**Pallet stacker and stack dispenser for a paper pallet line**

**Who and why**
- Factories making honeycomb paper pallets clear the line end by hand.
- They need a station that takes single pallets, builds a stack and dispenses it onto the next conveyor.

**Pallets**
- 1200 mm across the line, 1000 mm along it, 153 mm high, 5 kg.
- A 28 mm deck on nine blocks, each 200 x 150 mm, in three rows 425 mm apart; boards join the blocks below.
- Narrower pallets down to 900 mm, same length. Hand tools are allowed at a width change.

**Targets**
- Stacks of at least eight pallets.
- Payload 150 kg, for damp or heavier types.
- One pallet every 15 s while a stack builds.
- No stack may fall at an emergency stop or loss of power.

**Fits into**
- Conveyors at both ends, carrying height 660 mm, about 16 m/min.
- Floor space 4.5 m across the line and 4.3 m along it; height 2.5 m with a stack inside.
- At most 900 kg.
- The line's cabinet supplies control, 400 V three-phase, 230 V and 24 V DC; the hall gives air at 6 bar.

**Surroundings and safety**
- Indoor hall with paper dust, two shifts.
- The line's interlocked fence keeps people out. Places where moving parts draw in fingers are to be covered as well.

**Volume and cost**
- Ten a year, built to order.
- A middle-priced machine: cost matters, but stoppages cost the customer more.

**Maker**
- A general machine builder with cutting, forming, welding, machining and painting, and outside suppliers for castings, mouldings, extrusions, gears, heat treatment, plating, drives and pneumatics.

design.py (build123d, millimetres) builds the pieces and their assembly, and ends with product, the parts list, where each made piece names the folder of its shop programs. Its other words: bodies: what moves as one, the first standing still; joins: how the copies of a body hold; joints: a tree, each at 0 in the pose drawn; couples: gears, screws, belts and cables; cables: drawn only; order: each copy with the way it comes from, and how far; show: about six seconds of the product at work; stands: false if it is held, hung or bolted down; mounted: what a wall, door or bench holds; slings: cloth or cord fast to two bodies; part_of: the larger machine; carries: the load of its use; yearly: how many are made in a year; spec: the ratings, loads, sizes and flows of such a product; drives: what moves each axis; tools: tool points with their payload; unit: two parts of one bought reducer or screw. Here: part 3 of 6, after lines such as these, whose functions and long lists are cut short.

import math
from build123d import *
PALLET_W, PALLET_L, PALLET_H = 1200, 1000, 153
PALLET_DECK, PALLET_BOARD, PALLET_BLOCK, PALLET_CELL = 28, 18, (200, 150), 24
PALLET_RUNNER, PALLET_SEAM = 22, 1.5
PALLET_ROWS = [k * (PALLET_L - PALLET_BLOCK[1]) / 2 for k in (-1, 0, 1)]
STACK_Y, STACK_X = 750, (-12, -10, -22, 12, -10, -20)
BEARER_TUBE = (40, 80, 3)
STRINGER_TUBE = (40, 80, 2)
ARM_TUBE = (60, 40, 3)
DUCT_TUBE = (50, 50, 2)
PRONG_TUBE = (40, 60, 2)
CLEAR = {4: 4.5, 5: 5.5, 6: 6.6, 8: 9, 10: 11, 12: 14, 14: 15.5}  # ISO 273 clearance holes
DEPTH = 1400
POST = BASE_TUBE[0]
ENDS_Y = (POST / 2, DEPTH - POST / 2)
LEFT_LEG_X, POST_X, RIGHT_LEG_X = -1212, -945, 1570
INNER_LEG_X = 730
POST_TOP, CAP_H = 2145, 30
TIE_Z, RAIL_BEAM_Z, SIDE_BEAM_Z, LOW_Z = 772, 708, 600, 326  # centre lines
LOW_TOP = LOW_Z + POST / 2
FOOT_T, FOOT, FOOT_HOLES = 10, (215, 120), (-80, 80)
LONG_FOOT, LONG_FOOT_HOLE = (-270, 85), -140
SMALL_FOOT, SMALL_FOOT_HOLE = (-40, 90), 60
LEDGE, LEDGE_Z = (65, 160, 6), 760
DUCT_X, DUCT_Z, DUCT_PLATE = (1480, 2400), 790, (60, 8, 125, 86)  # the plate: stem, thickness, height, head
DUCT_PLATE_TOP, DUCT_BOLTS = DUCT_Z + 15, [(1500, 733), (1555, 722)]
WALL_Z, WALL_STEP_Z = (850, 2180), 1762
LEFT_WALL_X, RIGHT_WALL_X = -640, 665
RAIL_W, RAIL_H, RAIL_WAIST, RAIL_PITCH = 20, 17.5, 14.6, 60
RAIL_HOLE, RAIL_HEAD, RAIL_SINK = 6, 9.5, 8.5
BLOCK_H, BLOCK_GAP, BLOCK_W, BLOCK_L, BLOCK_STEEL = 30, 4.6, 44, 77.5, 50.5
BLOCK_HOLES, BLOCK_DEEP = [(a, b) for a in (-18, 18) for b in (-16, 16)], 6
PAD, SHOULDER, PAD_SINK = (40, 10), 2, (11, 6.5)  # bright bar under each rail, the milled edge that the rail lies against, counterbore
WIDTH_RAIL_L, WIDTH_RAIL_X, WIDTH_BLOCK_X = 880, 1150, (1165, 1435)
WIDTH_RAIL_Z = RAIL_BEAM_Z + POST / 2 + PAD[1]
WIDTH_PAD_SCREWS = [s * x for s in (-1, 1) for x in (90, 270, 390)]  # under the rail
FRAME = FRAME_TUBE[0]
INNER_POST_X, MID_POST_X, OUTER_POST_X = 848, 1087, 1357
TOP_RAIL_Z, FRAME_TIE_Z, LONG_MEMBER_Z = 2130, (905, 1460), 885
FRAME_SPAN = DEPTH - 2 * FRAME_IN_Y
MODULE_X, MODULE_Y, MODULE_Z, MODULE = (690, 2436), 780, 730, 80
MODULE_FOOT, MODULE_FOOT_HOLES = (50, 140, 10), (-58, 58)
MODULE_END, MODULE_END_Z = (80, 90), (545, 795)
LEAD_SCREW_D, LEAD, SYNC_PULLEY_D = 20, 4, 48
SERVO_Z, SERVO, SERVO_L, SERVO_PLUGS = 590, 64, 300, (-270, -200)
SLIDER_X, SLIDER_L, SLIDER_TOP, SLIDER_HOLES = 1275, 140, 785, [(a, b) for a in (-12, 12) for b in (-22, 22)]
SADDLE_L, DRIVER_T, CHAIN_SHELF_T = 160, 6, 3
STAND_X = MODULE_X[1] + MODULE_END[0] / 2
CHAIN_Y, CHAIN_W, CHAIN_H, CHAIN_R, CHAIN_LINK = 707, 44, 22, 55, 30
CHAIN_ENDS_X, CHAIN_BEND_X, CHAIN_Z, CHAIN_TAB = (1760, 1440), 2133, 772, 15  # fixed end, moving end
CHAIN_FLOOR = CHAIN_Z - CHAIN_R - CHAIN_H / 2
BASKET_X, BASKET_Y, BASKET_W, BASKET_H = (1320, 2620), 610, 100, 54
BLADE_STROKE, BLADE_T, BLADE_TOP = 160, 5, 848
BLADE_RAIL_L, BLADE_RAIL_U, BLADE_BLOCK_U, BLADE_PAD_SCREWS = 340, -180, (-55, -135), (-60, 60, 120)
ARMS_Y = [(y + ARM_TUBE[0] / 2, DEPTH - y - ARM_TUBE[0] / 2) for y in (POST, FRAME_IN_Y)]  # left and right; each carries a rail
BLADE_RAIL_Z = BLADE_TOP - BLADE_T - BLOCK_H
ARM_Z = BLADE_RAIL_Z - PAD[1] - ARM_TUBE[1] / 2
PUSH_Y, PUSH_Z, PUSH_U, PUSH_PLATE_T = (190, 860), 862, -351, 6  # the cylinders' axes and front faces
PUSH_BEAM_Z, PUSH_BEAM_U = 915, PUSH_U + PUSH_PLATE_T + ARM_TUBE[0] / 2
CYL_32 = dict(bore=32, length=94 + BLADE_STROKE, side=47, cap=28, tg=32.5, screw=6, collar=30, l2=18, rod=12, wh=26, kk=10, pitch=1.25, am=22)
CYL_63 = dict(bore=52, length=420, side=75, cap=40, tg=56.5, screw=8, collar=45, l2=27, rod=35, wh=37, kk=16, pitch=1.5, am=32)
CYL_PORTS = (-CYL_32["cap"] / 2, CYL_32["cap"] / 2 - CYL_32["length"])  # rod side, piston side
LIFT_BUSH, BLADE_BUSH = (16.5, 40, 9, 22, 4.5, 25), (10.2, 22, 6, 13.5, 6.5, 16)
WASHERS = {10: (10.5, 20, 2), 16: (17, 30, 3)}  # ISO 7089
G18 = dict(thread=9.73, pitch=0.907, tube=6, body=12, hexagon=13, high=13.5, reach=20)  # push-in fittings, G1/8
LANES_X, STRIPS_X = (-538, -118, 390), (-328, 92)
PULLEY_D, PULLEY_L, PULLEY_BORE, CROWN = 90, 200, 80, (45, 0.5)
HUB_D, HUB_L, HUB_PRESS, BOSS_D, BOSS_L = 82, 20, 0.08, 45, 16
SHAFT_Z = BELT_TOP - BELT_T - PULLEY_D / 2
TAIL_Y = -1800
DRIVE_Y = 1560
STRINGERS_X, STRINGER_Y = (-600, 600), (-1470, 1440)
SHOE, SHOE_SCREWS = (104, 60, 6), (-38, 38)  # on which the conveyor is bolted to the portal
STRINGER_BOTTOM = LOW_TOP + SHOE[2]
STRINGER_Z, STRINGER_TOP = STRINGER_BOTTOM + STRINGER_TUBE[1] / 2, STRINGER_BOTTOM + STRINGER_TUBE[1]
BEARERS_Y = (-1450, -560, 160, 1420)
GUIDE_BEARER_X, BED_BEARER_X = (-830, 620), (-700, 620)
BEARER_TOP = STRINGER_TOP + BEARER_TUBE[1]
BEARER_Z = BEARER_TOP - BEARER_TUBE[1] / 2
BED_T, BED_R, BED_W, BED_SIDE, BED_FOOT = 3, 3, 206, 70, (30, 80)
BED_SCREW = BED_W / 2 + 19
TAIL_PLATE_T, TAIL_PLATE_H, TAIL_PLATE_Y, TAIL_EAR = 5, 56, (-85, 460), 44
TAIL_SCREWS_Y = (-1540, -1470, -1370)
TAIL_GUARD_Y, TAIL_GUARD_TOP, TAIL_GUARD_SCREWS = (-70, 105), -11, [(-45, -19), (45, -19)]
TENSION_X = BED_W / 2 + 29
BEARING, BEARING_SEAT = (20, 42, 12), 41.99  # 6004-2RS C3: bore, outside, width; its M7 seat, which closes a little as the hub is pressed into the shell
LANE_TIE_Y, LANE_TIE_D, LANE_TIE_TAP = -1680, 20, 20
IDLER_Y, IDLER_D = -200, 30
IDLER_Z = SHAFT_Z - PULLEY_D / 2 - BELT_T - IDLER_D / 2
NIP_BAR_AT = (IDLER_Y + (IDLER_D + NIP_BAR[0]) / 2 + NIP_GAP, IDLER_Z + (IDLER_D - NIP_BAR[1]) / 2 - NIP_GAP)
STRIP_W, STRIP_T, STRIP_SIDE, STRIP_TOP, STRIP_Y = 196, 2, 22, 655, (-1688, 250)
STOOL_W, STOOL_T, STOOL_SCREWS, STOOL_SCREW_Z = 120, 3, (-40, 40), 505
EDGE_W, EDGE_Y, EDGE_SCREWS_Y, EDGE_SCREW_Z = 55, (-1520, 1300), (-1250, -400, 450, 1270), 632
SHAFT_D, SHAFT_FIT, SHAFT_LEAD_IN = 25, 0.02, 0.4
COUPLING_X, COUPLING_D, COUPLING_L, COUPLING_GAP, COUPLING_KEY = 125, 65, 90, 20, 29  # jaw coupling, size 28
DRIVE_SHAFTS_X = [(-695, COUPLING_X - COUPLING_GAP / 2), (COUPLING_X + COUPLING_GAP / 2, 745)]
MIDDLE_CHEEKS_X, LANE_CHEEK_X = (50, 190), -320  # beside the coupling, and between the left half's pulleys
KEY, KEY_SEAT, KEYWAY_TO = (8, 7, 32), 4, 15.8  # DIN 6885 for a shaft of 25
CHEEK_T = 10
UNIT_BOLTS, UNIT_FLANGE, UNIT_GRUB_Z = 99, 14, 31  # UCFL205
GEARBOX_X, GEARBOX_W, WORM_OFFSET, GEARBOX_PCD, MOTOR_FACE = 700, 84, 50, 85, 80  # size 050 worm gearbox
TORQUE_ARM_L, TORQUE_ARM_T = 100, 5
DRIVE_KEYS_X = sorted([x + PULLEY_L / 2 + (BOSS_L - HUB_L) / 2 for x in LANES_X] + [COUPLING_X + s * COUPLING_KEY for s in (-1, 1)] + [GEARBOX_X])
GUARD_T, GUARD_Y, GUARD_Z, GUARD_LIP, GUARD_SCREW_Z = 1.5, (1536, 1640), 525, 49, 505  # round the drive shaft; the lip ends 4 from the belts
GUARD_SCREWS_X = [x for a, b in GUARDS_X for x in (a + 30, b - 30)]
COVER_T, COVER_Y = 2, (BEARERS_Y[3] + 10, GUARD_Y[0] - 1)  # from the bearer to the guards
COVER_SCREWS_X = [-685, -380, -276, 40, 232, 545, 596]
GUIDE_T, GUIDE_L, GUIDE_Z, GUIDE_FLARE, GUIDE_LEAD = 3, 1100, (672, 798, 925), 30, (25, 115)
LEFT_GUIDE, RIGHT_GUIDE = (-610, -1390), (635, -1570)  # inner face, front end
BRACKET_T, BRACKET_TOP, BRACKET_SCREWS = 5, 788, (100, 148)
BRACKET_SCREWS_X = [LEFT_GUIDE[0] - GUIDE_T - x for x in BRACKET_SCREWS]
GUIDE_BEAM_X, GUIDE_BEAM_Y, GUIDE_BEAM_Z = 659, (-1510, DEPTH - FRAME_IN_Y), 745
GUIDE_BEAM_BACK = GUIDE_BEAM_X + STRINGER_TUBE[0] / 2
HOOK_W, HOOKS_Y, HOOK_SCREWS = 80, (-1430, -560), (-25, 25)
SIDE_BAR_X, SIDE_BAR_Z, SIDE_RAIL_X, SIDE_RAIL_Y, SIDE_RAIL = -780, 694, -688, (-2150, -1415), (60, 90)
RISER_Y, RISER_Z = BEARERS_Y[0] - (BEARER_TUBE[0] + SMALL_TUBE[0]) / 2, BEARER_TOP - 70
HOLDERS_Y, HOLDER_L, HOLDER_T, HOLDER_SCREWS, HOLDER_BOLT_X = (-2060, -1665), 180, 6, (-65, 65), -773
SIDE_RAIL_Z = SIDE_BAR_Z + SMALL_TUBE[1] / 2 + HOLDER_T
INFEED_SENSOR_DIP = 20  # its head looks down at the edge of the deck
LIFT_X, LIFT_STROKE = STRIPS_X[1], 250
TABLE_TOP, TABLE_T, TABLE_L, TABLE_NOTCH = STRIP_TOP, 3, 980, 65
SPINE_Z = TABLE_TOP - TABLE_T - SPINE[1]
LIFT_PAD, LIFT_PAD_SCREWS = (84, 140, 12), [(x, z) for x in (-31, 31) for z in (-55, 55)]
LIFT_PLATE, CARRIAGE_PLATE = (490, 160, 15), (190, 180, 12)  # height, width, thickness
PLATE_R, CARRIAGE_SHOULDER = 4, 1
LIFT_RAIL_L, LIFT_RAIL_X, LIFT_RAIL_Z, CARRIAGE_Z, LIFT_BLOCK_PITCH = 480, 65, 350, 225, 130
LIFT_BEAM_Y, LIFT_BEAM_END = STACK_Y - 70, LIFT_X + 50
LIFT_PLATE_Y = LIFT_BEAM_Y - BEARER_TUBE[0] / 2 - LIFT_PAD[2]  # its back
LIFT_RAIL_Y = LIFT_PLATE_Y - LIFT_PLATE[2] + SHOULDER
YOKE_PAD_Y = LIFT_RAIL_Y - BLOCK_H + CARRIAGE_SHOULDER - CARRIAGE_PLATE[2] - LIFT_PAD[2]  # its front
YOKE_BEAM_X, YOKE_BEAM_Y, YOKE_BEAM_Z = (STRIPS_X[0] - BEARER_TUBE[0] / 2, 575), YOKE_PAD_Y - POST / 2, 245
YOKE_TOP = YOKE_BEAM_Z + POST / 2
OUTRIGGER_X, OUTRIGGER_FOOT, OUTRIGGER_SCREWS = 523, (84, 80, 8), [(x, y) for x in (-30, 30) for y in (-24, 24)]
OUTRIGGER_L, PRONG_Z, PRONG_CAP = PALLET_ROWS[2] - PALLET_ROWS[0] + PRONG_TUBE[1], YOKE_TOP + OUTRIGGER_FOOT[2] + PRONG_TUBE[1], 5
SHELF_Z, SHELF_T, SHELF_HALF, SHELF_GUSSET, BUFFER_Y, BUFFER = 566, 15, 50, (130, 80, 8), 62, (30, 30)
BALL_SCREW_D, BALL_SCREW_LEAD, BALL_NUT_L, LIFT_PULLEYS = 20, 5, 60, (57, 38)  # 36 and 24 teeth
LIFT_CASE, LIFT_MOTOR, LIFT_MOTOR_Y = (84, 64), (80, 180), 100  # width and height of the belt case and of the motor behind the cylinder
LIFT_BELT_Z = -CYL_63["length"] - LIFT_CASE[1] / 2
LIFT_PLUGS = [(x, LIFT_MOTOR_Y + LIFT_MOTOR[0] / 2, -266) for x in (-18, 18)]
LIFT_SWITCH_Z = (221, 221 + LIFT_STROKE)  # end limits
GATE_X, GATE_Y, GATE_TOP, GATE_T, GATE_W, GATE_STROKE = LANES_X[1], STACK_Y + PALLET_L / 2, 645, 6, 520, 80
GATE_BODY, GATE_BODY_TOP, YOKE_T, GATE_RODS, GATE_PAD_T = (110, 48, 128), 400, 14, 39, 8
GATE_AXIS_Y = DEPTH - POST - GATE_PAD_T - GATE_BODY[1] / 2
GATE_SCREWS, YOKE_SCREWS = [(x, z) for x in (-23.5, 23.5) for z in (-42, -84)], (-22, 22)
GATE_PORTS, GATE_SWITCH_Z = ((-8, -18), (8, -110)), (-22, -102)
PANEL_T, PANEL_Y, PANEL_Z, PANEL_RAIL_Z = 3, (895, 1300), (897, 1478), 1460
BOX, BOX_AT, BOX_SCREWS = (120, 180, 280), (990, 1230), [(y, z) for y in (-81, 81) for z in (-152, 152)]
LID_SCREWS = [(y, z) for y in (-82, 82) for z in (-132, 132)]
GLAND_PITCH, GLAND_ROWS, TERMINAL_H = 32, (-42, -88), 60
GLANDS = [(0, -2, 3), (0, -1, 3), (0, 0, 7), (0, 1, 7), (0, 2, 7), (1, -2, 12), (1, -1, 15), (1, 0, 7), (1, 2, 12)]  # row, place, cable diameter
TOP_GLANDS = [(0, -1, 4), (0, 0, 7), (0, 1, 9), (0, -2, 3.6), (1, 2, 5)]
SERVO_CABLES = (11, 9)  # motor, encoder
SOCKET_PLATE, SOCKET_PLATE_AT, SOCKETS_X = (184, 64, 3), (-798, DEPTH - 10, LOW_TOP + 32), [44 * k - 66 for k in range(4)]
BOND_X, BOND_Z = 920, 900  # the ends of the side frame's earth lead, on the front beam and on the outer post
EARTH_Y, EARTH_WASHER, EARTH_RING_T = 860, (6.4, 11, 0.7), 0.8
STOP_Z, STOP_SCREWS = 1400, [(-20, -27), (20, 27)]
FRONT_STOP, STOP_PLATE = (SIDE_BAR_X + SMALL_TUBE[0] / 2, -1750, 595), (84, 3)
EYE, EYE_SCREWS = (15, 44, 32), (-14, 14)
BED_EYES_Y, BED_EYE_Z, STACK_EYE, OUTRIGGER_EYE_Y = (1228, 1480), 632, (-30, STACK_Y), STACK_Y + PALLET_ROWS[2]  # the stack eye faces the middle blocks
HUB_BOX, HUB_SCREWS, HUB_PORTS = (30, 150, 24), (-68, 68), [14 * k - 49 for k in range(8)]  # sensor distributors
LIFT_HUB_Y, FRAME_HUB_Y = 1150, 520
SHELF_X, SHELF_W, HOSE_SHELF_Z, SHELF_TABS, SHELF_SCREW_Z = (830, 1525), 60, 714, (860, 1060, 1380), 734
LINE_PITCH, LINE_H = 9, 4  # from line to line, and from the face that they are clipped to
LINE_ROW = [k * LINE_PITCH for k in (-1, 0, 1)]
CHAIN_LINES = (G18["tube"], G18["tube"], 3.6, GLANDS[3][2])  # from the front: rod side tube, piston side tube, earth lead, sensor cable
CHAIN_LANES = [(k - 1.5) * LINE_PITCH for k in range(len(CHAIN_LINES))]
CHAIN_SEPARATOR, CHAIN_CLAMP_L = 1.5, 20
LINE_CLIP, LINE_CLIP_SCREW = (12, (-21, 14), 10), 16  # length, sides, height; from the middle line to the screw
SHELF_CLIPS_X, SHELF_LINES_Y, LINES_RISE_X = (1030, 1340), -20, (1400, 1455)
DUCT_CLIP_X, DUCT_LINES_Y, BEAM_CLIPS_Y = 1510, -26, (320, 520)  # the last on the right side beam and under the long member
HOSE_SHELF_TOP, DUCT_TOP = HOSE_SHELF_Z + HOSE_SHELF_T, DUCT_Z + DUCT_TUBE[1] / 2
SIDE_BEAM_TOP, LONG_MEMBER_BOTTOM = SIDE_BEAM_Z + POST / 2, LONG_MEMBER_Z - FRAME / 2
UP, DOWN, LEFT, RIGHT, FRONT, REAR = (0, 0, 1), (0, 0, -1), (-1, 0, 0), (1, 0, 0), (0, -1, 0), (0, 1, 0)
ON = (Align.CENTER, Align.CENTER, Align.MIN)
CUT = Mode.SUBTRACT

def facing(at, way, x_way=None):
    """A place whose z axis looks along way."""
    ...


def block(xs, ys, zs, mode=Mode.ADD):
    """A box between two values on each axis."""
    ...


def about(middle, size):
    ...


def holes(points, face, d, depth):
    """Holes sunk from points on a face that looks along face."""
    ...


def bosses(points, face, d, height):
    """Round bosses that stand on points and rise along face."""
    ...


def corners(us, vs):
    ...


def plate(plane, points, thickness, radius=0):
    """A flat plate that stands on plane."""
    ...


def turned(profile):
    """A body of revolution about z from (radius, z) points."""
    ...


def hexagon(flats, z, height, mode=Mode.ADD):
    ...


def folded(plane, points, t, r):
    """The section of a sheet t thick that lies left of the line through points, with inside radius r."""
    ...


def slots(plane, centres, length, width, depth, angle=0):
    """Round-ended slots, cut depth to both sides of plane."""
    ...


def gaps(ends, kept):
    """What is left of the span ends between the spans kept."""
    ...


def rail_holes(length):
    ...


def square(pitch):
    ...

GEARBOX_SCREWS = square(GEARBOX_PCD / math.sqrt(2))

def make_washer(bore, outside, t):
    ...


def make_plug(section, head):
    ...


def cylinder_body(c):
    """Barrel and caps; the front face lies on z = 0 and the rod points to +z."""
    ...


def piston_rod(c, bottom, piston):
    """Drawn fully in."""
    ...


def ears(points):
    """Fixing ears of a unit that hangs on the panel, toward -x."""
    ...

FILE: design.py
def make_module_end():
    """The case of the toothed belt between servo motor and lead screw."""
    (length, width), (bottom, top) = MODULE_END, MODULE_END_Z
    with BuildPart() as part:
        plate(Plane.YZ, corners(about(0, width), (bottom, top)), length, 5)
        block((0, length), about(0, MODULE_FOOT[1]), (bottom, bottom + MODULE_FOOT[2]))
        block((10, length - 6), about(0, width - 14), (bottom + 10, top - 10), CUT)
        holes([(0, 0, z) for z in (MODULE_Z, SERVO_Z)], LEFT, 18, 10)
        holes([(length / 2, y, bottom) for y in MODULE_FOOT_HOLES], DOWN, CLEAR[6], MODULE_FOOT[2])
    return part.part


def make_lead_screw():
    x0, x1 = MODULE_X
    with BuildPart() as part:
        bosses([(x0 + 15, 0, 0)], RIGHT, 15, x1 - x0 + 30)
        bosses([(x0 + 40.1, 0, 0)], RIGHT, LEAD_SCREW_D, x1 - x0 - 80.2)
        bosses([(STAND_X - 11, 0, 0)], RIGHT, SYNC_PULLEY_D, 22)
    return part.part


def make_module_slider():
    top = SLIDER_TOP - MODULE_Z
    with BuildPart() as part:
        block(about(0, SLIDER_L), about(0, 59.8), about(0, 59.8))
        block(about(0, SLIDER_L), about(0, 22), (0, top))
        block(about(0, SLIDER_L), about(0, MODULE - 4), (MODULE / 2 + 1, top))
        holes([(SLIDER_L / 2, 0, 0)], RIGHT, LEAD_SCREW_D + 0.1, SLIDER_L)
        holes([(a, b, top) for a, b in SLIDER_HOLES], UP, 6, 12)
    return part.part


def make_module_belt():
    with BuildPart() as part:
        with BuildSketch(Plane.YZ):
            SlotCenterToCenter(MODULE_Z - SERVO_Z, SYNC_PULLEY_D + 5, rotation=90)
            SlotCenterToCenter(MODULE_Z - SERVO_Z, SYNC_PULLEY_D, rotation=90, mode=CUT)
        extrude(amount=8, both=True)
    return part.part


def make_servo_motor():
    """From x = 0 backward: planetary stage, motor, absolute encoder; two sockets below."""
    with BuildPart() as part:
        bosses([(0, 0, 0)], LEFT, SERVO - 4, 100)
        plate(Plane.YZ.offset(-SERVO_L), corners(about(0, SERVO), about(0, SERVO)), SERVO_L - 100, 7)
        bosses([(x, 0, -SERVO / 2) for x in SERVO_PLUGS], DOWN, 26, 22)
        for x, d in zip(SERVO_PLUGS, SERVO_CABLES):
            holes([(x, 0, -SERVO / 2 - 22)], DOWN, d + 0.2, 14)
        holes([(0, 0, 0)], RIGHT, 14.1, SERVO_L - 40)
        holes([(-119.9, 0, 0)], RIGHT, 33, 90.2)
    return part.part


def make_servo_shaft():
    with BuildPart() as part:
        bosses([(45, 0, 0)], LEFT, 14, SERVO_L)
        bosses([(-120, 0, 0)], LEFT, 32, 90)
        bosses([(MODULE_END[0] / 2 - 11, 0, 0)], RIGHT, SYNC_PULLEY_D, 22)
    return part.part


def make_lift_cylinder():
    """With the case of its toothed belt below."""
    (w, h), length = LIFT_CASE, CYL_63["length"]
    with BuildPart() as part:
        cylinder_body(CYL_63)
        plate(Plane.XY.offset(-length - h), corners(about(0, w), (-w / 2, LIFT_MOTOR_Y + w / 2)), h, 8)
        block(about(0, w - 12), (6 - w / 2, LIFT_MOTOR_Y + w / 2 - 6), about(LIFT_BELT_Z, h - 20), CUT)
        holes([(0, y, LIFT_BELT_Z) for y in (0, LIFT_MOTOR_Y)], DOWN, 16.1, h / 2 + CYL_63["cap"])
    return part.part


def make_lift_rod():
    """The push tube with its ball nut."""
    bottom = LIFT_SWITCH_Z[0] - SHELF_Z - BALL_NUT_L / 2
    with BuildPart() as part:
        piston_rod(CYL_63, bottom, BALL_NUT_L)
        holes([(0, 0, bottom)], DOWN, BALL_SCREW_D + 0.1, BALL_NUT_L)
        holes([(0, 0, 0)], UP, CYL_63["rod"] - 7, -bottom - BALL_NUT_L)
    return part.part


def make_lift_screw():
    floor = CYL_63["cap"] - CYL_63["length"]
    with BuildPart() as part:
        bosses([(0, 0, floor + 0.1)], UP, BALL_SCREW_D, LIFT_STROKE + BALL_NUT_L + 20)
        bosses([(0, 0, LIFT_BELT_Z)], UP, 16, floor + 1 - LIFT_BELT_Z)
        bosses([(0, 0, LIFT_BELT_Z - 14)], UP, LIFT_PULLEYS[0], 28)
    return part.part


def make_lift_belt():
    big, small = [d / 2 for d in LIFT_PULLEYS]
    lean = math.asin((big - small) / LIFT_MOTOR_Y)
    with BuildPart() as part:
        with BuildSketch(Plane.XY.offset(LIFT_BELT_Z)):
            for t, mode in ((2.5, Mode.ADD), (0, CUT)):
                a, b, c, d = [(s * (r + t) * math.cos(lean), y + (r + t) * math.sin(lean)) for s, r, y in ((-1, big, 0), (1, big, 0), (1, small, LIFT_MOTOR_Y), (-1, small, LIFT_MOTOR_Y))]
                with BuildLine():
                    ThreePointArc(a, (0, -big - t), b)
                    Line(b, c)
                    ThreePointArc(c, (0, LIFT_MOTOR_Y + small + t), d)
                    Line(d, a)
                make_face(mode=mode)
        extrude(amount=12.5, both=True)
    return part.part


def make_lift_motor():
    """Stands on the belt case, with its brake and absolute encoder on top; two sockets behind."""
    (w, h), face = LIFT_MOTOR, -CYL_63["length"]
    with BuildPart() as part:
        plate(Plane.XY.offset(face), corners(about(0, w), about(LIFT_MOTOR_Y, w)), h, 8)
        bosses(LIFT_PLUGS, REAR, 26, 22)
        for (x, y, z), d in zip(LIFT_PLUGS, SERVO_CABLES):
            holes([(x, y + 22, z)], REAR, d + 0.2, 14)
        holes([(0, LIFT_MOTOR_Y, face)], DOWN, 16.1, h - 20)
        holes([(0, LIFT_MOTOR_Y, face + 24.9)], DOWN, 41, 70.2)
    return part.part


def make_lift_motor_shaft():
    with BuildPart() as part:
        bosses([(0, LIFT_MOTOR_Y, LIFT_BELT_Z)], UP, 16, LIFT_MOTOR[1])
        bosses([(0, LIFT_MOTOR_Y, 25 - CYL_63["length"])], UP, 40, 70)
        bosses([(0, LIFT_MOTOR_Y, LIFT_BELT_Z - 14)], UP, LIFT_PULLEYS[1], 28)
    return part.part


# ---------------------------------------------------------------- bought: electrics

def chain_band(height, y=0):
    """The energy chain's side view about the middle of its bend."""
    with BuildSketch(Plane.XZ.offset(-y)) as sketch:
        Circle(CHAIN_R + height / 2)
        Circle(CHAIN_R - height / 2, mode=CUT)
        Rectangle(4 * CHAIN_R, 4 * CHAIN_R, align=(Align.MAX, Align.CENTER), mode=CUT)
        for x, z in zip(CHAIN_ENDS_X, (-CHAIN_R, CHAIN_R)):
            with Locations((0, z)):
                Rectangle(CHAIN_BEND_X - x, height, align=(Align.MAX, Align.CENTER))
    return sketch.sketch


def make_energy_chain():
    """Each line lies free in a lane of its own, and is gripped in both end brackets."""
    low, high = [x - CHAIN_BEND_X for x in CHAIN_ENDS_X]
    floor, roof = CHAIN_FLOOR - CHAIN_Z, LONG_MEMBER_Z - FRAME / 2 - CHAIN_Z
    with BuildPart() as part:
        extrude(chain_band(CHAIN_H), CHAIN_W / 2, both=True)
        block((low - 2 * CHAIN_TAB, low), about(0, CHAIN_W), (floor, floor + 3))
        block((high - 2 * CHAIN_TAB, high + 20), about(0, CHAIN_W), (roof - 3, roof))
        block((high, high + 20), about(0, CHAIN_W), (CHAIN_R, roof))
        extrude(chain_band(CHAIN_H - 6), CHAIN_W / 2 - 4, both=True, mode=CUT)
        for y in LINE_ROW:  # separators
            extrude(chain_band(CHAIN_H - 6, y), CHAIN_SEPARATOR / 2, both=True)
        for end, z in ((low, -CHAIN_R), (high, CHAIN_R)):  # openings between the links' cross bars
            with Locations(*[(x, 0, z) for x in range(int(end) + 40, -10, CHAIN_LINK)]):
                Box(CHAIN_LINK / 2, CHAIN_W - 8, CHAIN_H, mode=CUT)
            block((end, end + CHAIN_CLAMP_L), about(0, CHAIN_W), about(z, CHAIN_H))  # the strain relief clamp, drawn shut and in one with its bracket
            for y, d in zip(CHAIN_LANES, CHAIN_LINES):
                holes([(end, y, z)], LEFT, d, CHAIN_CLAMP_L)
        holes([(low - CHAIN_TAB, y, floor) for y in (-13, 13)], DOWN, CLEAR[5], 3)
        holes([(high - CHAIN_TAB, y, roof) for y in (-13, 13)], UP, CLEAR[5], 3)
    return part.part


def make_line_clip():
    """Stands on z = 0 and is put over three lines that run along x."""
    length, sides, height = LINE_CLIP
    with BuildPart() as part:
        plate(Plane.XY, corners(about(0, length), sides), height, 1)
        slots(Plane.YZ, [(y, 0) for y in LINE_ROW], 2 * LINE_H + G18["tube"], G18["tube"], length, angle=90)
        holes([(0, -LINE_CLIP_SCREW, 0)], DOWN, CLEAR[4], height)
    return part.part


def make_wire_basket():
    x0, x1 = BASKET_X
    half = BASKET_W / 2
    with BuildPart() as part:
        for x in range(x0, x1 + 1, 100):
            extrude(folded(Plane.YZ.offset(x), [(-half, BASKET_H), (-half, 0), (half, 0), (half, BASKET_H)], 4, 4), 2, both=True)
        wires = [(s * y, z) for s in (-1, 1) for y, z in ((32, 5), (half - 5, 26), (half - 5, BASKET_H - 4))]
        bosses([(x0 - 5, y, z) for y, z in wires], RIGHT, 4.5, x1 - x0 + 10)
        for x in (RIGHT_LEG_X, STAND_X):  # fixing plates
            block(about(x, 30), (-32, 32), (0, 4))
            holes([(x, 0, 0)], DOWN, CLEAR[6], 4)
    return part.part


def make_terminal_box():
    """With its glands and its rail of terminals."""
    d, w, h = BOX
    with BuildPart() as part:
        plate(Plane.YZ.offset(-d + 10), corners(about(0, w), about(0, h)), d - 10, 6)
        block((-d, -3), about(0, w - 6), about(0, h - 6), CUT)
        block((-100, -3), about(0, w - 24), about(0, TERMINAL_H))
        ears(BOX_SCREWS)
        bosses([(10 - d, y, z) for y, z in LID_SCREWS], RIGHT, 12, 30)
        holes([(10 - d, y, z) for y, z in LID_SCREWS], LEFT, 4, 16)
        for face, glands in ((DOWN, GLANDS), (UP, TOP_GLANDS)):
            for row, place, cable in glands:
                bosses([(GLAND_ROWS[row], place * GLAND_PITCH, face[2] * h / 2)], face, cable + 12, 22)
                holes([(GLAND_ROWS[row], place * GLAND_PITCH, face[2] * (h / 2 + 22))], face, cable + 0.2, 26)
    return part.part


def make_terminal_box_lid():
    d, w, h = BOX
    with BuildPart() as part:
        plate(Plane.YZ.offset(-d), corners(about(0, w), about(0, h)), 10, 6)
        block((3 - d, 10 - d), about(0, w - 28), about(0, h - 6), CUT)
        holes([(-d, y, z) for y, z in LID_SCREWS], LEFT, CLEAR[4], 10)
    return part.part


def make_earth_terminal():
    """Crimp ring terminal M6 with its sleeve; the wire leaves along +x."""
    with BuildPart() as part:
        add(make_washer(6.4, 12, EARTH_RING_T))
        block((5, 12), about(0, 3.4), (0, EARTH_RING_T))
        bosses([(11, 0, 2)], RIGHT, 4.9, 10.5)
        holes([(21.5, 0, 2)], RIGHT, 4, 6.5)
    return part.part


def make_stop_station():
    with BuildPart() as part:
        plate(Plane.YZ.offset(-53), corners(about(0, 68), about(0, 68)), 53, 5)
        holes([(0, y, z) for y, z in STOP_SCREWS], RIGHT, CLEAR[4], 4)
        holes([(-53, y, z) for y, z in STOP_SCREWS], LEFT, 9, 49)
        bosses([(-20, 0, 34)], UP, 22, 20)
        holes([(-20, 0, 54)], UP, 7.2, 24)
    return part.part


def make_stop_button():
    with BuildPart() as part:
        Cylinder(14, 20, align=ON)
        bosses([(0, 0, 20)], UP, 40, 19)
        fillet(part.edges().group_by(Axis.Z)[-1], 9)
    return part.part


def make_photo_eye():
    """Lies on z = 0 and looks along +x."""
    t, w, length = EYE
    with BuildPart() as part:
        plate(Plane.XY, corners(about(0, length), about(0, w)), t, 3)
        bosses([(length / 2, y, t / 2) for y in (-8, 8)], RIGHT, 11, 1)
        bosses([(-length / 2, 0, t / 2)], LEFT, 10, 20)
        holes([(-length / 2 - 20, 0, t / 2)], LEFT, 4.2, 10)
        holes([(0, y, 0) for y in EYE_SCREWS], DOWN, CLEAR[4], t)
    return part.part


def make_infeed_sensor():
    """Its swivel head overhangs the side rail."""
    dip = math.radians(INFEED_SENSOR_DIP)
    with BuildPart() as part:
        plate(Plane.XY, corners(about(0, 28), (-35, 35)), 14, 4)
        block((14, 32), (8, 22), (0, 14))
        bosses([(29, 15, 7)], (math.cos(dip), 0, -math.sin(dip)), 10, 8)
        holes([(0, 0, 0)], DOWN, CLEAR[6], 14)
        holes([(0, 0, 14)], UP, 12, 7)
        holes([(0, 35, 7)], REAR, 4.2, 10)
    return part.part


def make_sensor_hub():
    """Eight M8 sockets with their plugs; the trunk cable leaves at +x."""
    w, length, h = HUB_BOX
    with BuildPart() as part:
        plate(Plane.XY, corners(about(0, w), about(0, length)), h, 6)
        bosses([(0, y, h) for y in HUB_PORTS], UP, 10, 22)
        holes([(0, y, h + 22) for y in HUB_PORTS], UP, 4.2, 10)
        holes([(0, y, 0) for y in HUB_SCREWS], DOWN, CLEAR[4], h)
        bosses([(w / 2, 0, h / 2)], RIGHT, 15, 15)
        holes([(w / 2 + 15, 0, h / 2)], RIGHT, 7.2, 10)
    return part.part


def make_duct_socket():
    """An M12 panel socket in the duct's end plug."""
    with BuildPart() as part:
        add(make_plug(DUCT_TUBE, 5))
        hexagon(19, 5, 4)
        bosses([(0, 0, 9)], UP, 15, 12)
        holes([(0, 0, 21)], UP, 11, 9)
    return part.part


def make_line_plug(width, cable):
    """A keyed heavy-duty connector that lies on the floor; the cable enters at -y."""
    with BuildPart() as part:
        plate(Plane.XY, corners(about(0, width), (22, 90)), 44, 6)
        bosses([(0, 0, 22)], REAR, cable + 16, 22)
        holes([(0, 0, 22)], FRONT, cable + 0.2, 20)
    return part.part


def make_servo_socket(cable):
    """A keyed M23 panel socket; its flange lies on z = 0 and its cable gland points to -z."""
    with BuildPart() as part:
        turned([(0, -28), (cable / 2 + 0.1, -28), (cable / 2 + 0.1, -42), (11, -42), (11, -12), (12.5, -12), (12.5, 0), (15, 0), (15, 4), (11.5, 4), (11.5, 26), (9.5, 26), (9.5, 10), (0, 10)])
        block(about(0, 3), (8, 10), (10, 24))
    return part.part


def make_pallet():
    """A deck on nine blocks, with a frame of boards below."""
    columns = [k * (PALLET_W - PALLET_BLOCK[0]) / 2 for k in (-1, 0, 1)]
    across = gaps(about(0, PALLET_W), [about(x, PALLET_BLOCK[0]) for x in columns])[1:-1]
    along = gaps(about(0, PALLET_L), [about(y, PALLET_BLOCK[1]) for y in PALLET_ROWS])[1:-1]
    under = PALLET_H - PALLET_DECK
    with BuildPart() as part:
        block(about(0, PALLET_W - 10), about(0, PALLET_L), (0, under))
        for xs in across:
            block(xs, about(0, PALLET_L), (PALLET_BOARD, under), CUT)
        for ys in along:
            block(about(0, PALLET_W), ys, (PALLET_BOARD, under), CUT)
            for xs in across:
                block(xs, ys, (0, under), CUT)
        block(about(0, PALLET_W), about(0, PALLET_L + 6), (under, PALLET_H))
        for y in about(0, PALLET_L):  # the bottom boards at both ends, and the seam between runners and blocks
            block((columns[0], columns[2]), about(y, 6), (0, PALLET_BOARD))
            block(about(0, PALLET_W), about(y, 2 * PALLET_SEAM), about(under - PALLET_RUNNER, PALLET_SEAM), CUT)
        with BuildSketch(Plane.XY.offset(under + 2)):  # the cells that the saw has opened
            with GridLocations(PALLET_CELL, PALLET_L + 6, PALLET_W // PALLET_CELL, 2):
                RegularPolygon(PALLET_CELL / 2 - 1, 6)
        extrude(amount=PALLET_DECK - 4, mode=CUT)
    return part.part


# ---------------------------------------------------------------- where the copies stand

def at(x, y, z, turn=0):
    return Location((x, y, z), (0, 0, turn))


def all_facing(face, points, x_way=None):
    return [facing(p, face, x_way) for p in points]


WALLS = ((LEFT_WALL_X, 1), (RIGHT_WALL_X, -1))  # each wall's face and the sign of its u; left before right
WALL_POSTS = ((POST_X + POST / 2, 1, DEPTH), (INNER_POST_X - FRAME / 2, -1, FRAME_SPAN + 2 * FRAME))  # the face that takes the lugs, its sign, the span
LANE_SIDES = [(x, s) for x in LANES_X for s in (-1, 1)]
CHEEKS = ((BED_BEARER_X[0], 1), (LANE_CHEEK_X, -1), (MIDDLE_CHEEKS_X[0], -1), (MIDDLE_CHEEKS_X[1] + CHEEK_T, 1), (BED_BEARER_X[1], -1))
RAIL_SEAT = RAIL_H - RAIL_SINK
ON_SHAFT = (SHAFT_D - SHAFT_FIT) / 2
GATE_AT = Vector(GATE_X, GATE_AXIS_Y, GATE_BODY_TOP)
MOTOR_AT = Vector(GEARBOX_X, DRIVE_Y + WORM_OFFSET, SHAFT_Z - MOTOR_FACE)

ARM_X = GEARBOX_X - GEARBOX_W / 2 - TORQUE_ARM_T
PORT_Z, SWITCH_Z, SWITCH_U = PUSH_Z - CYL_32["side"] / 2, PUSH_Z + CYL_32["side"] / 2 - 1.5, (PUSH_U - 47, PUSH_U - 47 - BLADE_STROKE)
PORTS_X = [[x + s * (PUSH_U + z) for z in CYL_PORTS] for x, s in WALLS]
HUBS = [(STRINGERS_X[0], LIFT_HUB_Y, STRINGER_TOP), (OUTER_POST_X, FRAME_HUB_Y, LONG_MEMBER_Z + FRAME / 2)]
FEET = [(x, y) for x in (LEFT_LEG_X, POST_X, INNER_LEG_X) for y in ENDS_Y]
INFEED_LEG_Y = STRINGER_Y[0] + 50
ANCHORS = [(x + dx, y) for x, y in [*FEET, (STAND_X, MODULE_Y), (LIFT_X, LIFT_BEAM_Y)] for dx in FOOT_HOLES] + [(x + s * SMALL_FOOT_HOLE, INFEED_LEG_Y) for x, s in zip(STRINGERS_X, (1, -1))]
LONG_ANCHORS = [(RIGHT_LEG_X + LONG_FOOT_HOLE, y) for y in ENDS_Y]
LINE_PLUGS, COUPLER_AT = [(-1190, 1190), (-1090, 1190)], (-1010, 1120, 12)

WIDTH_RAILS = [at(WIDTH_RAIL_X, y, WIDTH_RAIL_Z) for y in ENDS_Y]
WIDTH_BLOCKS = [at(x, y, WIDTH_RAIL_Z) for y in ENDS_Y for x in WIDTH_BLOCK_X]
BLADE_RAILS = [at(x + s * BLADE_RAIL_U, y, BLADE_RAIL_Z, 90 - 90 * s) for (x, s), ys in zip(WALLS, ARMS_Y) for y in ys]
BLADE_BLOCKS = [rail * Pos(u - BLADE_RAIL_U, 0, 0) for rail in BLADE_RAILS for u in BLADE_BLOCK_U]
LIFT_RAILS = all_facing(FRONT, [(x, LIFT_RAIL_Y, LIFT_RAIL_Z) for x in about(LIFT_X, 2 * LIFT_RAIL_X)], UP)
LIFT_BLOCKS = [rail * Pos(z - LIFT_RAIL_Z, 0, 0) for rail in LIFT_RAILS for z in about(CARRIAGE_Z, LIFT_BLOCK_PITCH)]
BLADE_CYLINDERS = [facing((x + s * PUSH_U, y, PUSH_Z), (s, 0, 0), (0, -s, 0)) for x, s in WALLS for y in PUSH_Y]
LIFT_AT = at(LIFT_X, STACK_Y, SHELF_Z)
LIFT_UNIT = ("Lift cylinder", "Lift rod", "Lift screw", "Lift belt", "Lift motor", "Lift motor shaft")
LIFT_BUSHES = [LIFT_AT * Pos(0, 0, CYL_63["wh"])]
BLADE_BUSHES = [place * Pos(0, 0, CYL_32["wh"] + BLADE_STROKE) for place in BLADE_CYLINDERS]
EARTHS = [facing((POST_X - POST / 2, EARTH_Y, PANEL_RAIL_Z), LEFT, UP), *all_facing(FRONT, [(BOND_X, 0, SHELF_SCREW_Z), (OUTER_POST_X, ENDS_Y[0] - FRAME / 2, BOND_Z)], RIGHT)]
LINE_CLIPS = [*all_facing(UP, [*[(x, SHELF_LINES_Y, HOSE_SHELF_TOP) for x in SHELF_CLIPS_X], (DUCT_CLIP_X, DUCT_LINES_Y, DUCT_TOP)], RIGHT),
              *all_facing(UP, [(RIGHT_LEG_X, y, SIDE_BEAM_TOP) for y in BEAM_CLIPS_Y], REAR),
              *all_facing(DOWN, [(OUTER_POST_X, y, LONG_MEMBER_BOTTOM) for y in BEAM_CLIPS_Y], FRONT)]
STOPS = [at(POST_X - POST / 2, ENDS_Y[1], STOP_Z), facing(FRONT_STOP, REAR, RIGHT)]
SOCKETS = all_facing(REAR, [Vector(SOCKET_PLATE_AT) + (x, 0, 0) for x in SOCKETS_X], RIGHT)  # motor and encoder of the lift, then of the width drive
FLANGE_UNITS = [facing((x, DRIVE_Y, SHAFT_Z), (s, 0, 0), (0, s, 0)) for x, s in CHEEKS]
DRIVE_HUBS = [facing((x + s * (PULLEY_L / 2 - HUB_L), DRIVE_Y, SHAFT_Z), (s, 0, 0), DOWN) for x, s in LANE_SIDES]
TAIL_BEARINGS = [facing((x + s * (PULLEY_L / 2 - BEARING[2]), TAIL_Y, SHAFT_Z), (s, 0, 0)) for x, s in LANE_SIDES]
IDLERS = all_facing(RIGHT, [(x, IDLER_Y, IDLER_Z) for x in LANES_X])
EYES = [*all_facing(LEFT, [(LANES_X[1] - BED_W / 2, y, BED_EYE_Z) for y in BED_EYES_Y], UP),  # pallet at the gate, stack leaving
        facing((INNER_LEG_X, OUTRIGGER_EYE_Y, SIDE_BEAM_Z - POST / 2), DOWN, LEFT), at(LEFT_WALL_X + STACK_EYE[0], STACK_EYE[1], WALL_Z[1])]  # outrigger fitted, stack full


def rail_screws(rails, length):
    return [rail * Pos(x, 0, RAIL_SEAT) for rail in rails for x in rail_holes(length)]


def pad_screws(rails, screws):
    return [rail * Pos(x, 0, -PAD_SINK[1]) for rail in rails for x in screws]


def on_bushes(places, bush, washer=0):
    return [place * Pos(0, 0, bush[2] + bush[4] + washer) for place in places]


def block_screws(blocks, through):
    return [place * Pos(a, b, BLOCK_H + through) for place in blocks for a, b in BLOCK_HOLES]


PLACES = {
    # base
    "Foot": [at(x, y, 0) for x, y in FEET],
    "Long foot": [at(RIGHT_LEG_X, y, 0) for y in ENDS_Y],
    "Small foot": [at(x, INFEED_LEG_Y, 0, turn) for x, turn in zip(STRINGERS_X, (0, 180))],
    "Post": [at(POST_X, y, FOOT_T) for y in ENDS_Y],
    "Post cap": [at(POST_X, y, POST_TOP) for y in ENDS_Y],
    "Left leg": [at(LEFT_LEG_X, y, FOOT_T) for y in ENDS_Y],
    "Left tie": [at(POST_X - POST / 2, y, TIE_Z, 180) for y in ENDS_Y],
    "Right leg": [at(RIGHT_LEG_X, y, FOOT_T) for y in ENDS_Y],
    "Inner leg": [at(INNER_LEG_X, y, FOOT_T) for y in ENDS_Y],
    "Rail beam": [at(INNER_LEG_X - POST / 2, y, RAIL_BEAM_Z) for y in ENDS_Y],
    "Cross member": [at(POST_X + POST / 2, y, LOW_Z) for y in ENDS_Y],
    "Side beam": [at(LEFT_LEG_X, POST, TIE_Z), at(INNER_LEG_X, POST, SIDE_BEAM_Z), at(RIGHT_LEG_X, POST, SIDE_BEAM_Z)],
    "Stretcher": [at(RIGHT_LEG_X, POST, LOW_Z)],
    "Ledge": [at(LEFT_LEG_X - POST / 2, 10, LEDGE_Z)],
    "Left arm": [at(LEFT_LEG_X + POST / 2, y, ARM_Z) for y in ARMS_Y[0]],
    "Panel rail": [at(LEFT_WALL_X + PUSH_BEAM_U, POST, z) for z in (PUSH_BEAM_Z, PANEL_RAIL_Z)],
    "Cylinder plate": [at(x + s * (PUSH_U + PUSH_PLATE_T / 2) - PUSH_PLATE_T / 2, y, PUSH_Z) for x, s in WALLS for y in PUSH_Y],
    "Blade pad": BLADE_RAILS,
    "Blade pad screw": pad_screws(BLADE_RAILS, BLADE_PAD_SCREWS),
    "Width pad": WIDTH_RAILS,
    "Width pad screw": pad_screws(WIDTH_RAILS, WIDTH_PAD_SCREWS),
    "Saddle": [at(x, MODULE_Y - SADDLE_L / 2, SIDE_BEAM_Z + (POST + ARM_TUBE[1]) / 2) for x in (INNER_LEG_X, RIGHT_LEG_X)],
    "Duct plate": [at(RIGHT_LEG_X, 0, DUCT_PLATE_TOP)],
    "Duct": [at(DUCT_X[0], -DUCT_PLATE[1] - DUCT_TUBE[0] / 2, DUCT_Z)],
    "Duct bolt": all_facing(FRONT, [(x, -DUCT_PLATE[1], z) for x, z in DUCT_BOLTS]),
    "Duct socket": [facing((DUCT_X[1], -DUCT_PLATE[1] - DUCT_TUBE[0] / 2, DUCT_Z), RIGHT, REAR)],
    "Stringer": [at(x, STRINGER_Y[0], STRINGER_Z) for x in STRINGERS_X],
    "Stringer plug": [facing((x, y, STRINGER_Z), face, RIGHT) for y, face in zip(STRINGER_Y, (FRONT, REAR)) for x in STRINGERS_X],
    "Stringer shoe": [at(x, y, LOW_TOP) for x in STRINGERS_X for y in ENDS_Y],
    "Shoe screw": [at(x + dx, y, STRINGER_BOTTOM) for x in STRINGERS_X for y in ENDS_Y for dx in SHOE_SCREWS],
    "Infeed leg": [at(x, INFEED_LEG_Y, FOOT_T) for x in STRINGERS_X],
    "Guide bearer": [at(GUIDE_BEARER_X[0], y, BEARER_Z) for y in BEARERS_Y[:2]],
    "Bed bearer": [at(BED_BEARER_X[0], BEARERS_Y[2], BEARER_Z)],
    "Drive bearer": [at(BED_BEARER_X[0], BEARERS_Y[3], BEARER_Z)],
    "Bearer plug": [facing((xs[k], y, BEARER_Z), face, REAR) for k, face in enumerate((LEFT, RIGHT)) for xs, y in zip((GUIDE_BEARER_X, GUIDE_BEARER_X, BED_BEARER_X), BEARERS_Y)],
    "Drive cheek": [at(x - (s + 1) * CHEEK_T / 2, DRIVE_Y, SHAFT_Z) for x, s in (CHEEKS[0], CHEEKS[-1])],
    "Middle cheek": [at(x, DRIVE_Y, SHAFT_Z) for x in (*MIDDLE_CHEEKS_X, LANE_CHEEK_X)],
    "Gate pad": [at(GATE_X, DEPTH - POST, GATE_BODY_TOP)],
    "Riser": [at(SIDE_BAR_X, RISER_Y, RISER_Z)],
    "Side bar": [at(SIDE_BAR_X, SIDE_RAIL_Y[0], SIDE_BAR_Z)],
    "Side bar plug": [facing((SIDE_BAR_X, SIDE_RAIL_Y[0], SIDE_BAR_Z), FRONT, RIGHT)],
    "Rail holder": [at(SIDE_RAIL_X, y, SIDE_RAIL_Z - HOLDER_T) for y in HOLDERS_Y],
    "Holder bolt": [at(HOLDER_BOLT_X, y + dy, SIDE_RAIL_Z) for y in HOLDERS_Y for dy in HOLDER_SCREWS],
    "Lift beam": [at(STRINGERS_X[0] + STRINGER_TUBE[0] / 2, LIFT_BEAM_Y, STRINGER_Z)],
    "Lift beam plug": [facing((LIFT_BEAM_END, LIFT_BEAM_Y, STRINGER_Z), RIGHT, REAR)],
    "Lift post": [at(LIFT_X, LIFT_BEAM_Y, FOOT_T, 90)],
    "Lift foot": [at(LIFT_X, LIFT_BEAM_Y, 0)],
    "Lift pad": [facing((LIFT_X, LIFT_PLATE_Y, STRINGER_Z), REAR, RIGHT)],
    "Anchor": [at(x, y, 0) for x, y in ANCHORS],
    "Long anchor": [at(x, y, 0) for x, y in LONG_ANCHORS],
    "Anchor nut": [at(x, y, FOOT_T) for x, y in ANCHORS + LONG_ANCHORS],
    # lift
    "Lift rail": LIFT_RAILS,
    "Lift rail screw": rail_screws(LIFT_RAILS, LIFT_RAIL_L),
    "Lift block": LIFT_BLOCKS,
    "Lift block screw": block_screws(LIFT_BLOCKS, CARRIAGE_PLATE[2] - CARRIAGE_SHOULDER),
    "Lift plate": [facing((LIFT_X, LIFT_RAIL_Y, LIFT_RAIL_Z), FRONT, UP)],
    "Lift plate screw": all_facing(FRONT, [(LIFT_X + x, LIFT_PLATE_Y - LIFT_PLATE[2], STRINGER_Z + z) for x, z in LIFT_PAD_SCREWS]),
    "Cylinder shelf": [LIFT_AT],
    "Shelf gusset": [at(x, LIFT_PLATE_Y, SHELF_Z) for x in about(LIFT_X, 2 * SHELF_HALF - SHELF_GUSSET[2])],
    "Carriage plate": [facing((LIFT_X, LIFT_RAIL_Y - BLOCK_H, CARRIAGE_Z), REAR, UP)],
    "Lift cylinder": [LIFT_AT],
    "Lift rod": [LIFT_AT],
    "Lift screw": [LIFT_AT],
    "Lift belt": [LIFT_AT],
    "Lift motor": [LIFT_AT],
    "Lift motor shaft": [LIFT_AT],
    "Lift cylinder screw": [LIFT_AT * Pos(a, b, SHELF_T) for a, b in square(CYL_63["tg"])],
    "Lift switch": all_facing(RIGHT, [(LIFT_X + CYL_63["side"] / 2 - 1.5, STACK_Y, z) for z in LIFT_SWITCH_Z], UP),
    "Buffer": [LIFT_AT * Pos(0, y, SHELF_T) for y in (-BUFFER_Y, BUFFER_Y)],
    "Lift rod bush": LIFT_BUSHES,
    "Lift rod washer": on_bushes(LIFT_BUSHES, LIFT_BUSH),
    "Lift rod nut": on_bushes(LIFT_BUSHES, LIFT_BUSH, WASHERS[16][2]),
    "Lift table": [at(x, STACK_Y, TABLE_TOP - TABLE_T) for x in STRIPS_X],
    "Table spine": [at(x, STACK_Y, SPINE_Z, 90) for x in STRIPS_X],
    "Lift leg": [at(x, YOKE_BEAM_Y, YOKE_TOP) for x in STRIPS_X],
    "Yoke beam": [at(YOKE_BEAM_X[0], YOKE_BEAM_Y, YOKE_BEAM_Z)],
    "Yoke pad": [facing((LIFT_X, YOKE_PAD_Y, YOKE_BEAM_Z), REAR, RIGHT)],
    "Yoke screw": all_facing(FRONT, [(LIFT_X + x, YOKE_PAD_Y, YOKE_BEAM_Z + z) for x, z in LIFT_PAD_SCREWS]),
    "Outrigger foot": [at(OUTRIGGER_X, YOKE_BEAM_Y, YOKE_TOP)],
    "Outrigger": [at(OUTRIGGER_X, STACK_Y - OUTRIGGER_L / 2, PRONG_Z - PRONG_TUBE[1] / 2)],
    "Prong": [at(OUTRIGGER_X, STACK_Y + y, PRONG_Z) for y in PALLET_ROWS],
    "Prong cap": [at(OUTRIGGER_X, STACK_Y + y, TABLE_TOP - PRONG_CAP) for y in PALLET_ROWS],
    "Outrigger screw": [at(OUTRIGGER_X + x, YOKE_BEAM_Y + y, YOKE_TOP + OUTRIGGER_FOOT[2]) for x, y in OUTRIGGER_SCREWS],
    # gate
    "Gate cylinder": [Pos(GATE_AT)],
    "Gate yoke": [Pos(GATE_AT)],
    "Gate": [Pos(GATE_AT + (0, 0, YOKE_T))],
    "Gate screw": [Pos(GATE_AT + (x, 0, YOKE_T + GATE_T)) for x in YOKE_SCREWS],
    "Gate cylinder screw": all_facing(FRONT, [GATE_AT + (x, -GATE_BODY[1] / 2, z) for x, z in GATE_SCREWS]),
    "Gate elbow": all_facing(FRONT, [GATE_AT + (x, -GATE_BODY[1] / 2, z) for x, z in GATE_PORTS], LEFT),
    "Gate switch": all_facing(RIGHT, [GATE_AT + (GATE_BODY[0] / 2, 0, z) for z in GATE_SWITCH_Z], UP),
    # conveyor
    "Infeed bed": [at(x, 0, 0) for x in LANES_X],
    "Stack bed": [at(x, 0, 0) for x in LANES_X],
    "Bed screw": [at(x + s * BED_SCREW, y, BEARER_TOP + BED_T) for x, s in LANE_SIDES for y in BEARERS_Y],
    "Tail plate": [Location((x + s * BED_W / 2, TAIL_Y, SHAFT_Z), (0, 90 - 90 * s, 0)) for x, s in LANE_SIDES],
    "Tail plate bolt": [facing((x + s * (BED_W / 2 + TAIL_PLATE_T), y, SHAFT_Z), (s, 0, 0)) for x, s in LANE_SIDES for y in TAIL_SCREWS_Y],
    "Tension bolt": all_facing(FRONT, [(x + s * TENSION_X, TAIL_Y + TAIL_PLATE_Y[0], SHAFT_Z) for x, s in LANE_SIDES]),
    "Tension nut": all_facing(REAR, [(x + s * TENSION_X, TAIL_Y + TAIL_PLATE_Y[0] + TAIL_PLATE_T, SHAFT_Z) for x, s in LANE_SIDES]),
    "Tail guard": [at(x, TAIL_Y, SHAFT_Z) for x in LANES_X],
    "Tail guard screw": [facing((x + s * (BED_W / 2 + TAIL_PLATE_T + GUARD_T), TAIL_Y + y, SHAFT_Z + z), (s, 0, 0)) for x, s in LANE_SIDES for y, z in TAIL_GUARD_SCREWS],
    "Tail pulley": all_facing(RIGHT, [(x, TAIL_Y, SHAFT_Z) for x in LANES_X]),
    "Tail hub": [facing((x + s * (PULLEY_L / 2 - HUB_L), TAIL_Y, SHAFT_Z), (s, 0, 0)) for x, s in LANE_SIDES],
    "Tail axle": all_facing(RIGHT, [(x, TAIL_Y, SHAFT_Z) for x in LANES_X], REAR),
    "Bearing inner ring": TAIL_BEARINGS,
    "Bearing outer ring": TAIL_BEARINGS,
    "Circlip": [place * Pos(0, 0, BEARING[2]) for place in TAIL_BEARINGS],
    "Short lane tie": [facing((LANES_X[0] + BED_W / 2 + TAIL_PLATE_T, LANE_TIE_Y, SHAFT_Z), RIGHT)],
    "Long lane tie": [facing((LANES_X[1] + BED_W / 2 + TAIL_PLATE_T, LANE_TIE_Y, SHAFT_Z), RIGHT)],
    "Lane tie bolt": [facing((x + s * (BED_W / 2 - BED_T), LANE_TIE_Y, SHAFT_Z), (-s, 0, 0)) for x, s in LANE_SIDES[1:-1]],
    "Idler": IDLERS,
    "Idler axle": IDLERS,
    "Idler screw": [facing((x + s * BED_W / 2, IDLER_Y, IDLER_Z), (s, 0, 0)) for x, s in LANE_SIDES],
    "Nip bar": [at(x, *NIP_BAR_AT) for x in LANES_X],
    "Nip bar screw": [facing((x + s * BED_W / 2, *NIP_BAR_AT), (s, 0, 0)) for x, s in LANE_SIDES],
    "Left drive shaft": [facing((DRIVE_SHAFTS_X[0][0], DRIVE_Y, SHAFT_Z), RIGHT, DOWN)],
    "Right drive shaft": [facing((DRIVE_SHAFTS_X[1][0], DRIVE_Y, SHAFT_Z), RIGHT, DOWN)],
    "Shaft coupling": [facing((COUPLING_X - COUPLING_L / 2, DRIVE_Y, SHAFT_Z), RIGHT, DOWN)],
    "Coupling set screw": [at(x, DRIVE_Y, SHAFT_Z + ON_SHAFT + 10) for x in about(COUPLING_X, 2 * COUPLING_KEY)],
    "Drive key": all_facing(DOWN, [(x, DRIVE_Y, SHAFT_Z - SHAFT_D / 2 + KEY_SEAT) for x in DRIVE_KEYS_X], RIGHT),
    "Drive pulley": all_facing(RIGHT, [(x, DRIVE_Y, SHAFT_Z) for x in LANES_X]),
    "Drive hub": DRIVE_HUBS,
    "Hub set screw": [place * facing((-ON_SHAFT - 10, 0, HUB_L + BOSS_L / 2), LEFT) for place in DRIVE_HUBS],
    "Flange unit": FLANGE_UNITS,
    "Flange unit ring": FLANGE_UNITS,
    "Ring set screw": [place * facing((0, ON_SHAFT + 5, UNIT_GRUB_Z), REAR) for place in FLANGE_UNITS],
    "Drive unit bolt": [place * facing((x, 0, -CHEEK_T), DOWN) for place in FLANGE_UNITS for x in about(0, UNIT_BOLTS)],
    "Drive unit nut": [place * Pos(x, 0, UNIT_FLANGE) for place in FLANGE_UNITS for x in about(0, UNIT_BOLTS)],
    "Belt": [at(x, (TAIL_Y + DRIVE_Y) / 2, SHAFT_Z) for x in LANES_X],
    "Gearbox": [at(GEARBOX_X, DRIVE_Y, SHAFT_Z)],
    "Worm wheel": [facing((GEARBOX_X, DRIVE_Y, SHAFT_Z), RIGHT, DOWN)],
    "Belt motor": [Pos(MOTOR_AT)],
    "Motor cowl": [Pos(MOTOR_AT)],
    "Motor rotor": [Pos(MOTOR_AT)],
    "Torque arm": [at(ARM_X, DRIVE_Y, SHAFT_Z)],
    "Torque arm screw": all_facing(LEFT, [(ARM_X, DRIVE_Y + y, SHAFT_Z + z) for y, z in GEARBOX_SCREWS]),
    "Torque sleeve": [facing((ARM_X, DRIVE_Y - TORQUE_ARM_L, SHAFT_Z), LEFT)],
    "Torque bolt": [facing((ARM_X + TORQUE_ARM_T, DRIVE_Y - TORQUE_ARM_L, SHAFT_Z), RIGHT)],
    "Left guard": [at(0, 0, 0)],
    "Middle guard": [at(0, 0, 0)],
    "Right guard": [at(0, 0, 0)],
    "Guard screw": all_facing(REAR, [(x, BEARERS_Y[3] + BEARER_TUBE[0] / 2 + GUARD_T, GUARD_SCREW_Z) for x in GUARD_SCREWS_X]),
    "Left cover": [at(0, 0, 0)],
    "Eye cover": [at(0, 0, 0)],
    "Coupling cover": [at(0, 0, 0)],
    "Right cover": [at(0, 0, 0)],
    "Cover screw": [at(x, BEARERS_Y[3], BEARER_TOP + COVER_T) for x in COVER_SCREWS_X],
    "Grey strip": [at(x, STRIP_Y[0], STRIP_TOP) for x in STRIPS_X],
    "Strip stool": [at(x, y - BEARER_TUBE[0] / 2, STOOL_SCREW_Z) for x in STRIPS_X for y in BEARERS_Y[:3]],
    "Stool screw": all_facing(FRONT, [(x + dx, y - BEARER_TUBE[0] / 2 - STOOL_T, STOOL_SCREW_Z) for x in STRIPS_X for y in BEARERS_Y[:3] for dx in STOOL_SCREWS]),
    "Edge strip": [at(LANES_X[2] + BED_W / 2, 0, STRIP_TOP)],
    "Edge strip screw": all_facing(RIGHT, [(LANES_X[2] + BED_W / 2 + STRIP_T, y, EDGE_SCREW_Z) for y in EDGE_SCREWS_Y]),
    "Left guide": [at(*LEFT_GUIDE, GUIDE_Z[0])],
    "Right guide": [at(*RIGHT_GUIDE, GUIDE_Z[0])],
    "Left guide bracket": [at(LEFT_GUIDE[0] - GUIDE_T, y, BEARER_TOP, 180) for y in BEARERS_Y[:2]],
    "Right guide bracket": [at(GUIDE_BEAM_BACK, y, GUIDE_BEAM_Z) for y in HOOKS_Y],
    "Guide screw": [at(x, y, BEARER_TOP + BRACKET_T) for x in BRACKET_SCREWS_X for y in BEARERS_Y[:2]],
    "Guide end plate": [at(RIGHT_GUIDE[0] + GUIDE_T, GUIDE_BEAM_Y[0] - 2, GUIDE_Z[0])],
    "Guide hook screw": all_facing(RIGHT, [(GUIDE_BEAM_BACK + GUIDE_T, y + dy, GUIDE_BEAM_Z) for y in HOOKS_Y for dy in HOOK_SCREWS]),
    "Guide beam": [at(GUIDE_BEAM_X, GUIDE_BEAM_Y[0], GUIDE_BEAM_Z)],
    "Guide beam plug": [facing((GUIDE_BEAM_X, GUIDE_BEAM_Y[1], GUIDE_BEAM_Z), REAR, RIGHT)],
    "Beam hanger": [at(GUIDE_BEAM_BACK, y, 0) for y in ARMS_Y[1]],
